We need our own plastic cable gland for PG13.5 holes. Panel builders and machine makers use one to bring a round cable into a box, keep water out and stop a tug from reaching the terminals. One gland has to take anything from 6 to 12 mm. They want it ready assembled: push the cable through, tighten with ordinary open spanners, done. The cable mustn't twist while they tighten, it shouldn't shake loose on a machine, and it has to come undone for service and go back together.

The entry thread is PG13.5 to DIN 40430: 20.4 mm major, 19.06 mm core, 1.411 mm pitch, 80 degree flanks. Some walls are tapped. Others have a plain 20.5 to 20.9 mm hole with no counterbore, up to 3 mm thick, and the customer adds his own 5 mm locknut. The flat pad round the hole is 30 mm across, and the gland must stay on it. Keep it under 45 mm long as delivered and under 12 g. It lives outdoors at -20 to +80 °C, IP68 at 5 bar, UL 94 V-2 or better. It should hold a 30 N pull on the thinnest cable and 55 N on the thickest. Fitters tighten by feel, so expect up to 4 N m.

We'd sell two million a year, and it has to cost us less than 15 cents ready to bag. We're an ordinary electrical hardware maker: turning and milling, presses, injection machines, our own toolroom and bench assembly. Outside we can get die casting, springs, rubber mouldings, plating and catalogue seals.

The designer's answer:

## What the brief comes down to

Two leak paths have to be shut: round the cable and round the hole in the wall. The cable path is the hard one, because the diameter varies by a factor of two.

- **Thin cable:** the seal must close from over 12 mm to 6 mm and still hold 30 N.
- **Thick cable:** it is gripped early, so the fitter's full 4 N m goes into the clamping parts.
- **Water:** 5 bar is 0.5 MPa, so the rubber must press harder than that on the cable.
- **Wall:** the seal must work round a tapped hole and a plain one up to 20.9 mm.

## Closing from 12 mm to 6 mm

| Choice | Options | Outcome |
|---|---|---|
| Grip | Rubber ring squashed endways by the cap | Loses: round a 6 mm cable a 12.7 mm cap hole leaves a 3.35 mm gap, into which the rubber escapes |
| | Separate claw round the ring | Works, but adds a mould and a piece to place two million times a year |
| | **Fingers moulded on the body, round the ring** | Chosen on cost; they also cannot turn with the cap, which keeps most of its twist off the cable |
| Cone in the cap | 20° to the axis | Pushes the fingers in gently, but is 9.8 mm long and, with room kept for the spanner, makes the gland 59 mm |
| | **65° to the axis** | 1.7 mm long; the gland is 42.6 mm |
| Wall seal | Loose flat gasket | Its squeeze depends on the fitter, and it can be lost |
| | **O-ring in a groove in the collar's face** | The collar lands on the wall and sets the squeeze |
| Spanner | 22 mm | Too small for the O-ring groove, which is 23.2 mm outside |
| | 27 mm | Adds 0.866 × (27² − 24²) = 132 mm² over about 15 mm of hexagon, some 2.3 g, and breaks the 12 g limit |
| | **24 mm** | Leaves a 0.35 mm rim outside the groove; blunted corners measure 26.5 mm |

## Ring and fingers

The ring is 17 mm outside with a 12.2 mm bore, so a 12 mm cable passes. Rubber keeps its volume. The ring's section is π/4 × (17² − 12.2²) = 110 mm², and round a 6 mm cable the same area measures 13.3 mm outside. The basket must therefore come in from 17.1 mm to less than 13.3 mm, or 1.9 mm a side.

Eighteen fingers, 9.4 mm long, do this. At the stop the inner edge of the cap's cone stands 7.6 mm past their roots at a radius of 6.35 mm. It has pushed their backs in by 3.4 mm, which is about 25°. The ring is then closed over the upper half of the fingers.

Each finger is 0.65 mm thick at the root, where it must flex, and grows to about 1.15 mm over 6 mm, where the cone would fold it. The slots are skewed 40° to the radius, so they close like an iris and hold the rubber in. With the tips 4 mm further in, each finger loses 2π × 4 / 18 = 1.4 mm of circumference, or 1.07 mm across the skewed slot. The mouth is 1.25 mm wide, which leaves about 0.2 mm open at the tips.

## Keeping water from going round the ring

The cap's thread does not seal, so water reaches the outside of the ring. The ring has a thin foot of 14 mm bore, stretched 3 % over a 14.4 mm lip in the body. Water presses the foot onto the lip. The stretched foot stays clear of the groove's outer wall, so air can escape as it goes in.

## Cap thread and stop

The thread is trapezoidal, 21 × 1.8 mm. Its lead angle is atan(1.8 / (π × 20.2)) = 1.6°, so it locks itself. Four small saw-tooth ribs on the cone click over the finger tips as a guard against vibration.

As delivered, 4.5 mm of thread is engaged, or 2.5 turns. The cap stops 3.4 mm further on, when the end of its thread meets the end of the body's.

At 4 N m and a friction of 0.3, the thrust is about 4000 / (10.1 × 0.34 + 8.1 × 0.33) = 650 N. Over two turns the body's thread has π × 19.5 × 1.03 × 2 = 126 mm² in shear, which gives 5 MPa. The finger roots have 18 × 0.65 × 2.3 = 27 mm², which gives 24 MPa before any bending. The fingers are the limit, not the thread.

## The face against the wall

The groove is 20.8 mm inside, 1.2 mm wide and 0.75 mm deep. A bought 20 × 1 O-ring is stretched 4 % on its inner wall and stays put. Its stretched cord of 0.98 mm is squeezed by 0.23 mm. The entry thread is 9 mm long, enough for a 3 mm wall and a 5 mm locknut.

## Materials and moulds at two million a year

| Piece | Material | Process | What the process asks |
|---|---|---|---|
| Body | PA6 V0, grey | Injection moulded, 8 cavities, then conditioned in water | Side jaws for collar, cap thread and finger backs; a bladed pin for slots and ring seat, so slots open at the tip and fingers are straight inside; slanted jaws for the entry thread |
| Cap nut | PA6 V0, grey | Injection moulded, 8 cavities | A threaded sleeve that unscrews, with six corner pockets to hold the nut meanwhile; 0.5° draft on the flats |
| Sealing ring | Chloroprene, 60 Shore A | Rubber injection moulded, 64 cavities | Parting at the shoulder and the mouth's chamfer, off the sealing faces |
| O-ring 20 × 1 | NBR | Bought | None |

Eight cavities mean 250,000 shots a year; at an assumed 20 s each, that is about 1,400 hours. Glass-filled polyamide would be stiffer, but the fingers would crack. Plain PA6 needs its moisture to bear the bending, so bodies must not be shipped dry. Chloroprene suits the ring, which meets weather; NBR will do for the O-ring, which is shut between collar and wall.

## Putting it together

1. The body stands in a nest, fingers up.
2. The ring is pushed in until its foot is over the lip and its shoulder sits on top.
3. The cap is screwed on until its cone is just at the finger tips.
4. The gland is lifted out of the nest, and the O-ring goes over the entry thread into its groove.

## Check against the brief

The model does not yet have the changes asked for below before release: it still has the 65° cone, the early stop, and the fingers and ring section described above.

| Target | Verdict |
|---|---|
| Cable 6 to 12 mm | 12 mm met: the narrowest passage is 12.2 mm. Grip at 6 mm: missed at the moulding limits, as below |
| Ready assembled, open spanners | Ready assembled: met, no loose pieces. Spanners: met. Both hexagons take 24 mm, and at the stop 12.1 mm is left between wall and cap for the spanner on the collar, whose jaw I take as 11 mm thick at most; a barrel 3.5 mm shorter would leave only 8.6 mm |
| Cable not twisted | To be tested: the fingers cannot turn, but the ring's nose can rub on the turning cap |
| Stays tight on a machine | To be tested; self-locking thread and ribs |
| Opens for service and goes back | Opens: met, in 7.9 / 1.8 = 4.4 turns from the stop; the ribs' backs slope at 45°, so the finger tips can climb them. Reuse to be tested, as the fingers keep some set |
| PG13.5, tapped or plain hole | Met for fit: thread 20.3 mm over the crest, 9 mm long |
| On a 30 mm pad | Met: 26.5 mm |
| Under 45 mm | Met: 42.6 mm |
| Under 12 g | Met: about 10.5 g |
| -20 to +80 °C, outdoors | To be tested; materials chosen for the heat and cold, but a light-stabilised grade of the PA6 has still to be specified |
| IP68 at 5 bar | Likely missed on thin cables at the moulding limits: 17.5 / 0.6 = 29 N of pressing over some 4.7 mm of ring is about 0.33 MPa, under the water's 0.5; the later stop must raise it. Otherwise to be tested |
| V-2 or better | To be tested: a UL 94 rating holds only down to its stated thickness, and the finger roots are 0.65 mm. Rubber rings: to be tested too |
| 30 N at 6 mm, 55 N at 12 mm | Missed on thin cables at the moulding limits, where an estimated 17.5 N is left. Otherwise to be tested; at an assumed friction of 0.6 the estimated slip is at 35 N or more, and at about 80 N with the cap at 2 N m |
| Up to 4 N m | Missed: on thick cables the finger heads are likely to fold above about 2.5 N m. Before release the cap's cone must be shallower than 65° to the axis, to press the heads in before it folds them; its angle has to be worked out and tested at 4 N m. Each millimetre of added cone moves the stop a millimetre later and takes two of the 2.4 mm left under the 45 mm limit, one in the cap and one in the barrel for the longer travel, so there is room down to about 52° |
| Under 15 cents | Not costed, which must be done before release; served by the one-piece body and fingers, the jaws in place of an unscrewing sleeve for the entry thread, and the catalogue O-ring |

Weak spots, all still open:

- Finger strain is estimated at 5 to 8 % on a 6 mm cable, and locally much more on thick ones. The new cone and fingers must bring both down to what conditioned PA6 springs back from.
- Grip on thin cables depends on where the stop falls. An estimated 0.4 mm of lost travel halves it at the moulding limits, which can leave 35 / 2 = 17.5 N of the 30 N needed. Before release the stop must be moved later by half as much again, 0.6 mm, because 0.4 mm only restores the 35 N, of which a friction of 0.5 would leave 29 N, and also by the travel that the shallower cone adds. The 0.6 mm alone would bend the fingers to about 27°, too far for a root of 0.65 mm to spring back, so their thickness and length and the slots' width have to be worked out again for it; longer fingers take from the same 2.4 mm as the cone.
- On 7 to 10 mm cables the ring may fold and draw a loose cable in by a few millimetres; its section has to be reworked to prevent that.
- At the stop only the ends of the two thread ridges meet, on a face at most 0.6 mm wide that does not run all the way round. Its pressure at 4 N m has to be worked out, and the face widened if it would yield.
- In a 20.9 mm hole the gland can sit 0.3 mm off centre. The hole's edge then comes within 0.15 mm of the middle of the O-ring's cord, so holes must be deburred and not countersunk wider. The buyer has yet to be asked whether his customers can keep to that; the 0.35 mm rim leaves no room to move the groove out.

design.py (build123d, millimetres) builds the pieces and their assembly, and ends with product, the parts list, where each made piece names the folder of its shop programs. Its other words: bodies: what moves as one, the first standing still; joins: how the copies of a body hold; joints: a tree, each at 0 in the pose drawn; stops: copies that meet at the end of a range; followers: pushed along until they touch; order: each copy with the way it comes from, and how far; show: about six seconds of the product at work; stands: false if it is held, hung or bolted down; mounted: what a wall, door or bench holds; comes_out: pulls right out; bends: pressed aside as the other moves; limbs: a latch, tab or flap that bends as part of its piece; yearly: how many are made in a year; spec: the ratings, loads, sizes and flows of such a product; tools: tool points with their payload.

FILE: design.py
"""Polyamide cable gland PG13.5 for cables of 6 to 12 mm, IP68. Each piece has the cable's axis as its z."""

from math import radians, tan

from build123d import *


SPANNER, CORNERS = 24, 26.5  # both hexagons: across the flats, and over the blunted corners
PLAY = 0.1  # off the flats and the threads' crests, so that spanner and nuts go on at any moulding size
DRAFT = 0.5
SLOPE = tan(radians(DRAFT))

# Body: z = 0 is the back of the collar, which lands on the wall
COLLAR_T, COLLAR_EDGE, COLLAR_R = 5, 0.2, 0.4
GLAND_D, GLAND_W, GLAND_DEPTH = 20.8, 1.2, 0.75  # a face groove round the wall's hole: the O-ring is squeezed 23% and fills 84% of it
ENTRY_D, ENTRY_ROOT, ENTRY_PITCH, ENTRY_ANGLE = 20.4, 19.06, 1.411, 80  # PG13.5 to DIN 40430
ENTRY_L, ENTRY_CREST, ENTRY_TURNS = 9, 0.15, 7
ENTRY_START = (-9.3, 35)  # where the crest begins: z and angle
THREAD_D, THREAD_ROOT, THREAD_PITCH, THREAD_ANGLE = 21, 19.5, 1.8, 30  # self-locking trapezoidal thread for the cap nut
THREAD_CREST, THREAD_TURNS, THREAD_START, RUN_IN = 0.66, 4, (10.1, 115), 20
BARREL_END = 20  # the thread's end, which stops the nut 12.1 off the wall, so that a thick spanner fits on the collar
BORE_D, BORE_EDGE, TIP_D = 15, 0.4, 18.6
THROAT_D, THROAT_CONE, FLOOR_T = 12.5, 2, 1.2
LIP_D, LIP_EDGE, LIP_H = 14.4, 0.3, 1.9  # the ring's foot is stretched over this lip, and water presses it on
FINGERS, FINGER_TURN, SLOT_SKEW = 18, 4, 40
BASKET_BORE, FINGER_TIP, NOSE_R = 17.1, 29.4, 0.8
ROOT_T, ROOT_R, TAPER_L = 0.65, 0.25, 6  # a finger is slim where it flexes, and grows to 1.15 where the cone would fold it
SLOT_Z, SLOT_W, SLOT_MOUTH = BARREL_END + 0.05, 0.6, 1.25
FINGER_SWAY, FINGER_BEND = 2.5, 25  # a finger's way, off the radius, and its angle at the stop

# Sealing ring, 60 Shore A: z = 0 is the shoulder that sits on the lip
RING_D, RING_BORE, RING_L, RING_EDGE = 17, 12.2, 9.2, 0.2  # closed, it grips a 6 mm cable
FOOT_D, FOOT_BORE, FOOT_L, FOOT_EDGE = 16.4, 14, 1.8, 0.3  # stretched, the foot still clears its groove outside, so the air gets out
ORING_CORD = 1

# Cap nut: z = 0 is its rear face
CAP_L, HEX_L, HEX_CHAMFER = 18.1, 10.4, 40
DOME_D, DOME_R = 23.4, 5.3
HOLE_D, HOLE_R, LAND_Z, LAND_R = 12.7, 0.9, 15.5, 0.4
RIB_W, FLUTE_W, FLUTE_FLOOR, FLUTE_R = 2, 1.4, 12.25, 0.3  # a flute on each side of each corner
POCKET_D, POCKET_DEPTH, POCKET_R = 1.1, 1.5, 11.9  # they key the nut while its core unscrews
TEETH, TOOTH_TURN = 4, 12  # ratchet ribs against vibration
TOOTH_RAMP, TOOTH_BACK, TOOTH_H, TOOTH_R = 1.1, 0.3, 0.3, 0.2  # they keep their height all along the cone, and so catch on any cable
CONE_D, CONE_ANGLE, CONE_BLEND, MOUTH = 19.8, 65, 1.5, 0.1  # the bore backs the fingers, and is also the thread's minor diameter
TRAVEL = 3.4  # from slack to the stop

AXIS_Z, BODY_TURN, CAP_Z, CAP_TURN = 13.15, -60, 15.5, -18.5

TIP_Z, FLOOR_Z, ENGAGED = -ENTRY_L, BARREL_END - LIP_H, BARREL_END - CAP_Z
FINGER_R, STOP_Z = (BASKET_BORE + ROOT_T) / 2, ENGAGED + TRAVEL
# Where the cap's two threads engage they are drawn plain at their major diameter. The tools run the same trapezoid on through both,
# with 0.1 of flank play, so the nut's tooth is 1.05 at its root
BODY_THREAD = {"male": True, "d": THREAD_D, "pitch": THREAD_PITCH, "from": [0, 0, CAP_Z], "to": [0, 0, BARREL_END]}
CAP_THREAD = {"male": False, "d": THREAD_D, "pitch": THREAD_PITCH, "from": [0, 0, 0], "to": [0, 0, STOP_Z]}


def hexagon():
    with BuildSketch() as outline:
        RegularPolygon((SPANNER - PLAY) / 2, 6, major_radius=False)
        Circle(CORNERS / 2, mode=Mode.INTERSECT)
    return outline.sketch


def thread(d, root, pitch, angle, crest, turns, start):
    """A right-hand thread ridge that rises from its core in a ramp."""
    foot = root / 2 - 0.05
    half = crest / 2 + (d / 2 - foot) * tan(radians(angle / 2))
    with BuildPart() as ridge:
        with BuildLine():
            Helix(pitch, pitch, d / 2)
        with BuildSketch(Plane.XZ):
            Polygon((foot, -half), (d / 2, -crest / 2), (d / 2, crest / 2), (foot, half), align=None)
        turn = sweep(is_frenet=True, mode=Mode.PRIVATE)
        with Locations(*[(0, 0, k * pitch) for k in range(turns)]):
            add(turn)
        with Locations(Location((foot + 0.02, 0, 0), (0, 0, -RUN_IN))):
            Box(2, 6, pitch, align=(Align.MIN, Align.CENTER, Align.CENTER), mode=Mode.SUBTRACT)
    return Location((0, 0, start[0]), (0, 0, start[1])) * ridge.part


def basket_wall():
    inner, outer = BASKET_BORE / 2, THREAD_ROOT / 2
    with BuildPart() as tube:
        with BuildSketch(Plane.XZ) as wall:
            Polygon((inner, BARREL_END - 1), (outer - 0.05, BARREL_END - 1), (outer - 0.05, BARREL_END), (inner + ROOT_T, BARREL_END), (outer, BARREL_END + TAPER_L),
                    (outer, FINGER_TIP), (inner + (FINGER_TIP - BARREL_END) * SLOPE, FINGER_TIP), (inner, BARREL_END), align=None)
            fillet(wall.vertices().sort_by_distance((inner + ROOT_T, BARREL_END))[0], ROOT_R)
            fillet(wall.vertices().sort_by_distance((outer, FINGER_TIP))[0], NOSE_R)
        revolve(axis=Axis.Z)
    return tube.part


def basket():
    """Skewed, round-bottomed slots part the wall into fingers, which close like an iris."""
    with BuildPart() as slot:
        with BuildSketch(Plane.YZ) as gap:
            Polygon((-SLOT_W / 2, SLOT_Z), (SLOT_W / 2, SLOT_Z), (SLOT_MOUTH / 2, FINGER_TIP), (-SLOT_MOUTH / 2, FINGER_TIP), align=None)
            fillet(gap.vertices().group_by(Axis.Y)[0], ROOT_R)
        extrude(amount=2, both=True)
    with BuildPart() as fingers:
        add(basket_wall())
        with PolarLocations(FINGER_R, FINGERS, FINGER_TURN):
            add(slot.part, rotation=(0, 0, -SLOT_SKEW), mode=Mode.SUBTRACT)
    return fingers.part


def make_body():
    bore_r, throat_r, lip_r, basket_r = BORE_D / 2, THROAT_D / 2, LIP_D / 2, BASKET_BORE / 2
    entry_r, barrel_r, throat_z, lean = (ENTRY_ROOT - PLAY) / 2, THREAD_ROOT / 2, FLOOR_Z - FLOOR_T, LIP_H * SLOPE
    with BuildPart() as body:
        extrude(hexagon(), amount=COLLAR_T)
        fillet(body.edges().group_by(Axis.Z)[-1], COLLAR_EDGE)
        with BuildSketch(Plane.XZ) as core:  # spigot and barrel
            Polygon((0, TIP_Z), (entry_r, TIP_Z), (entry_r, 0), (barrel_r + 1, 0), (barrel_r + 1, COLLAR_T),
                    (barrel_r, COLLAR_T), (barrel_r, CAP_Z), (THREAD_D / 2, CAP_Z), (THREAD_D / 2, BARREL_END), (0, BARREL_END), align=None)
            fillet(core.vertices().sort_by_distance((barrel_r, COLLAR_T))[0], COLLAR_R)
        revolve(axis=Axis.Z)
        add(thread(ENTRY_D - PLAY, ENTRY_ROOT - PLAY, ENTRY_PITCH, ENTRY_ANGLE, ENTRY_CREST, ENTRY_TURNS, ENTRY_START))
        add(thread(THREAD_D - PLAY, THREAD_ROOT, THREAD_PITCH, THREAD_ANGLE, THREAD_CREST, THREAD_TURNS, THREAD_START))
        with BuildSketch(Plane.XZ):  # the tip's chamfer and the O-ring's groove
            with Locations((TIP_D / 2, TIP_Z)):
                Polygon((0, 0), (-1, 0), (-1, -4), (2, -4), (2, 2), align=None)
            with Locations(((GLAND_D + GLAND_W) / 2, GLAND_DEPTH / 2)):
                Rectangle(GLAND_W, GLAND_DEPTH)
        revolve(axis=Axis.Z, mode=Mode.SUBTRACT)
        with BuildSketch(Plane.XZ):  # the bore, and the groove round the lip
            Polygon((0, TIP_Z), (bore_r + BORE_EDGE, TIP_Z), (bore_r, TIP_Z + BORE_EDGE), (bore_r - (throat_z - TIP_Z) * SLOPE, throat_z - THROAT_CONE),
                    (throat_r + (BARREL_END - throat_z) * SLOPE, throat_z), (throat_r, BARREL_END), (0, BARREL_END), align=None)
            Polygon((lip_r + lean, FLOOR_Z), (basket_r - lean, FLOOR_Z), (basket_r, BARREL_END), (lip_r - LIP_EDGE, BARREL_END),
                    (lip_r, BARREL_END - 2 * LIP_EDGE), align=None)
        revolve(axis=Axis.Z, mode=Mode.SUBTRACT)
        add(basket())
    return body.part


def make_cap_nut():
    dome_r, hole_r, cone_r, thread_r, out_r = DOME_D / 2, HOLE_D / 2, CONE_D / 2, THREAD_D / 2, CORNERS / 2 + 1
    fall = (cone_r - hole_r) / tan(radians(CONE_ANGLE))
    cone_z = LAND_Z - fall
    with BuildPart() as tooth:  # the finger tips climb its ramp, and catch behind its steep back
        with BuildSketch(Plane.YZ.offset(hole_r + 0.05)), Locations((0, LAND_Z)):
            Polygon((-TOOTH_RAMP, 0), (0, -TOOTH_H), (TOOTH_BACK, 0), (TOOTH_BACK, 1), (-TOOTH_RAMP, 1), align=None)
        extrude(amount=Vector(cone_r - hole_r, fall).length, dir=(cone_r - hole_r, 0, -fall))
        fillet(tooth.edges().group_by(Axis.X)[0].group_by(Axis.Z)[0], TOOTH_R)
    with BuildPart() as cap:
        extrude(hexagon(), amount=CAP_L, taper=DRAFT)
        with BuildSketch(Plane.XY.offset(HEX_L)), PolarLocations(FLUTE_FLOOR + 1, 6), GridLocations(0, RIB_W + FLUTE_W, 1, 2):
            RectangleRounded(2, FLUTE_W, FLUTE_R)
        extrude(amount=-HEX_L, taper=DRAFT, mode=Mode.SUBTRACT)
        with BuildSketch(Plane.XZ) as wall:  # cable hole, closing cone, stop, threaded bore, chamfer and dome
            with BuildLine():
                line = Polyline((hole_r, CAP_L), (hole_r, LAND_Z), (cone_r - (cone_z - STOP_Z) * SLOPE, cone_z), (cone_r, STOP_Z),
                                (thread_r, STOP_Z), (thread_r, MOUTH), (thread_r + MOUTH, 0), (out_r, 0),
                                (out_r, HEX_L - (out_r - dome_r) * tan(radians(HEX_CHAMFER))), (dome_r, HEX_L), (hole_r + DOME_R, CAP_L - DOME_R))
                RadiusArc(line @ 1, line @ 0, -DOME_R)
            make_face()
            for corner, radius in ((hole_r, CAP_L), HOLE_R), ((hole_r, LAND_Z), LAND_R), ((cone_r, cone_z), CONE_BLEND):
                fillet(wall.vertices().sort_by_distance(corner)[0], radius)
        revolve(axis=Axis.Z, mode=Mode.INTERSECT)
        with BuildSketch(), PolarLocations(POCKET_R, 6):
            Circle(POCKET_D / 2)
        extrude(amount=POCKET_DEPTH, taper=DRAFT, mode=Mode.SUBTRACT)
        with PolarLocations(0, TEETH, TOOTH_TURN):
            add(tooth.part)
    return cap.part


def make_sealing_ring():
    bore_r, foot_r, ring_r = RING_BORE / 2, FOOT_BORE / 2, RING_D / 2
    with BuildPart() as ring:
        with BuildSketch(Plane.XZ) as wall:
            Polygon((bore_r, 0), (foot_r, 0), (foot_r, -FOOT_L), (FOOT_D / 2, -FOOT_L), (FOOT_D / 2, -FOOT_EDGE), (ring_r, 0),
                    (ring_r, RING_L), (bore_r, RING_L), align=None)
            chamfer(wall.vertices().group_by(Axis.Y)[0] + wall.vertices().sort_by_distance((bore_r, 0))[:1], FOOT_EDGE)
            chamfer(wall.vertices().group_by(Axis.Y)[-1], RING_EDGE)
        revolve(axis=Axis.Z)
    return ring.part


def make_o_ring():
    with BuildPart() as ring:
        Torus((GLAND_D + ORING_CORD) / 2, ORING_CORD / 2)
    return ring.part


LYING = Location((0, 0, AXIS_Z), (90, 0, 0))
BODY_AT = LYING * Rot(Z=BODY_TURN)

if __name__ == "__main__":
    assembly = Compound(children=[
        BODY_AT * make_body(),  # Body-1
        LYING * Location((0, 0, BARREL_END)) * make_sealing_ring(),  # Sealing ring-1
        LYING * Location((0, 0, CAP_Z), (0, 0, CAP_TURN)) * make_cap_nut(),  # Cap nut-1
        LYING * Location((0, 0, GLAND_DEPTH - ORING_CORD / 2)) * make_o_ring(),  # O-ring-1
    ])


def limb(k, finger):
    """A finger bends toward the axis, about its root."""
    box, at = finger.bounding_box(), finger.faces().sort_by(Axis.Z)[0].center()
    root = Plane(BODY_AT * Plane((at.X, at.Y, BARREL_END), x_dir=(at.X, at.Y, 0)).location * Rot(Z=FINGER_SWAY))
    return {"name": f"finger {k}", "of": "Body-1", "box": [box.min - (0.02, 0.02, 0), box.max + (0.02, 0.02, 0.02)],
            "at": root.origin, "axis": -root.y_dir, "range": [0, FINGER_BEND]}


GREY = "#a3abb1 plastic"
OFF, TIGHT = -360 * ENGAGED / THREAD_PITCH, 360 * TRAVEL / THREAD_PITCH
fingers = [limb(k, finger) for k, finger in enumerate(split(basket(), Plane.XY.offset(SLOT_Z + ROOT_R)).solids(), 1)]

product = {
    "name": "Cable gland PG13.5",
    "yearly": 2000000,
    "pieces": {
        "Body": {"folder": "body", "material": "PA6 V0", "finish": GREY, "threads": [
            BODY_THREAD, {"male": True, "d": ENTRY_D, "pitch": ENTRY_PITCH, "from": [0, 0, 0], "to": [0, 0, TIP_Z]}]},
        "Cap nut": {"folder": "cap_nut", "material": "PA6 V0", "finish": GREY, "threads": [CAP_THREAD]},
        "Sealing ring": {"folder": "sealing_ring", "material": "rubber CR", "finish": "black rubber"},
        "O-ring": {"bought": "ORING 20x1", "material": "rubber NBR", "finish": "black rubber"},  # stretched 4% on its groove's inner wall, which keeps it in
    },
    "bodies": {"body": ["Body-1", "Sealing ring-1", "O-ring-1"], "cap": ["Cap nut-1"]},
    "joins": [["Sealing ring-1", "Body-1", "press"], ["O-ring-1", "Body-1", "press"]],
    "joints": [{"name": "tighten", "type": "screw", "on": "body", "moves": "cap", "at": [0, -CAP_Z, AXIS_Z], "axis": [0, 1, 0],
                "pitch": THREAD_PITCH, "range": [OFF, TIGHT], "comes_out": True}],
    "stops": [{"joint": "tighten", "at": TIGHT, "between": ["Cap nut-1", "Body-1"]}],  # a thick cable stops the nut sooner
    "limbs": fingers,
    "followers": [{"joint": f["name"], "between": [f["name"], "Cap nut-1"], "toward": -1} for f in fingers],
    "bends": [["Sealing ring-1", "Body-1"], ["Sealing ring-1", "Cap nut-1"]],
    "order": [{"put": ["Body-1"]},
              {"put": ["Sealing ring-1"], "from": [0, -1, 0], "travel": 15},
              {"put": ["Cap nut-1"], "from": [0, -1, 0], "travel": 20},  # screwed on over the last 5 mm
              {"put": ["O-ring-1"], "from": [0, 1, 0], "travel": 15}],  # over the entry thread, into its groove
    "show": [{"move": {"tighten": TIGHT}, "seconds": 3}, {"move": {"tighten": 0}, "seconds": 3}],
    "stands": False,
    "mounted": ["Body-1"],
    "spec": {
        "mates": [["Body-1", "gland PG13.5"]],
        "swap": {"pull": [0, -1, 0], "grip": "Cap nut-1", "release": "tighten", "live": False, "tools": True},
        "size": [CORNERS, 42.6, CORNERS], "grams": 10.5, "ip": 68, "celsius": [-20, 80], "use": "outdoor, wet",
        "loads": [{"joint": "tighten", "newton_metres": 4},
                  {"on": "Sealing ring-1", "newtons": 55, "way": [0, -1, 0]},  # the pull on the cable, which is not drawn
                  {"in": "Body-1", "bar": 5}],  # the water stands outside the gland
    },
}
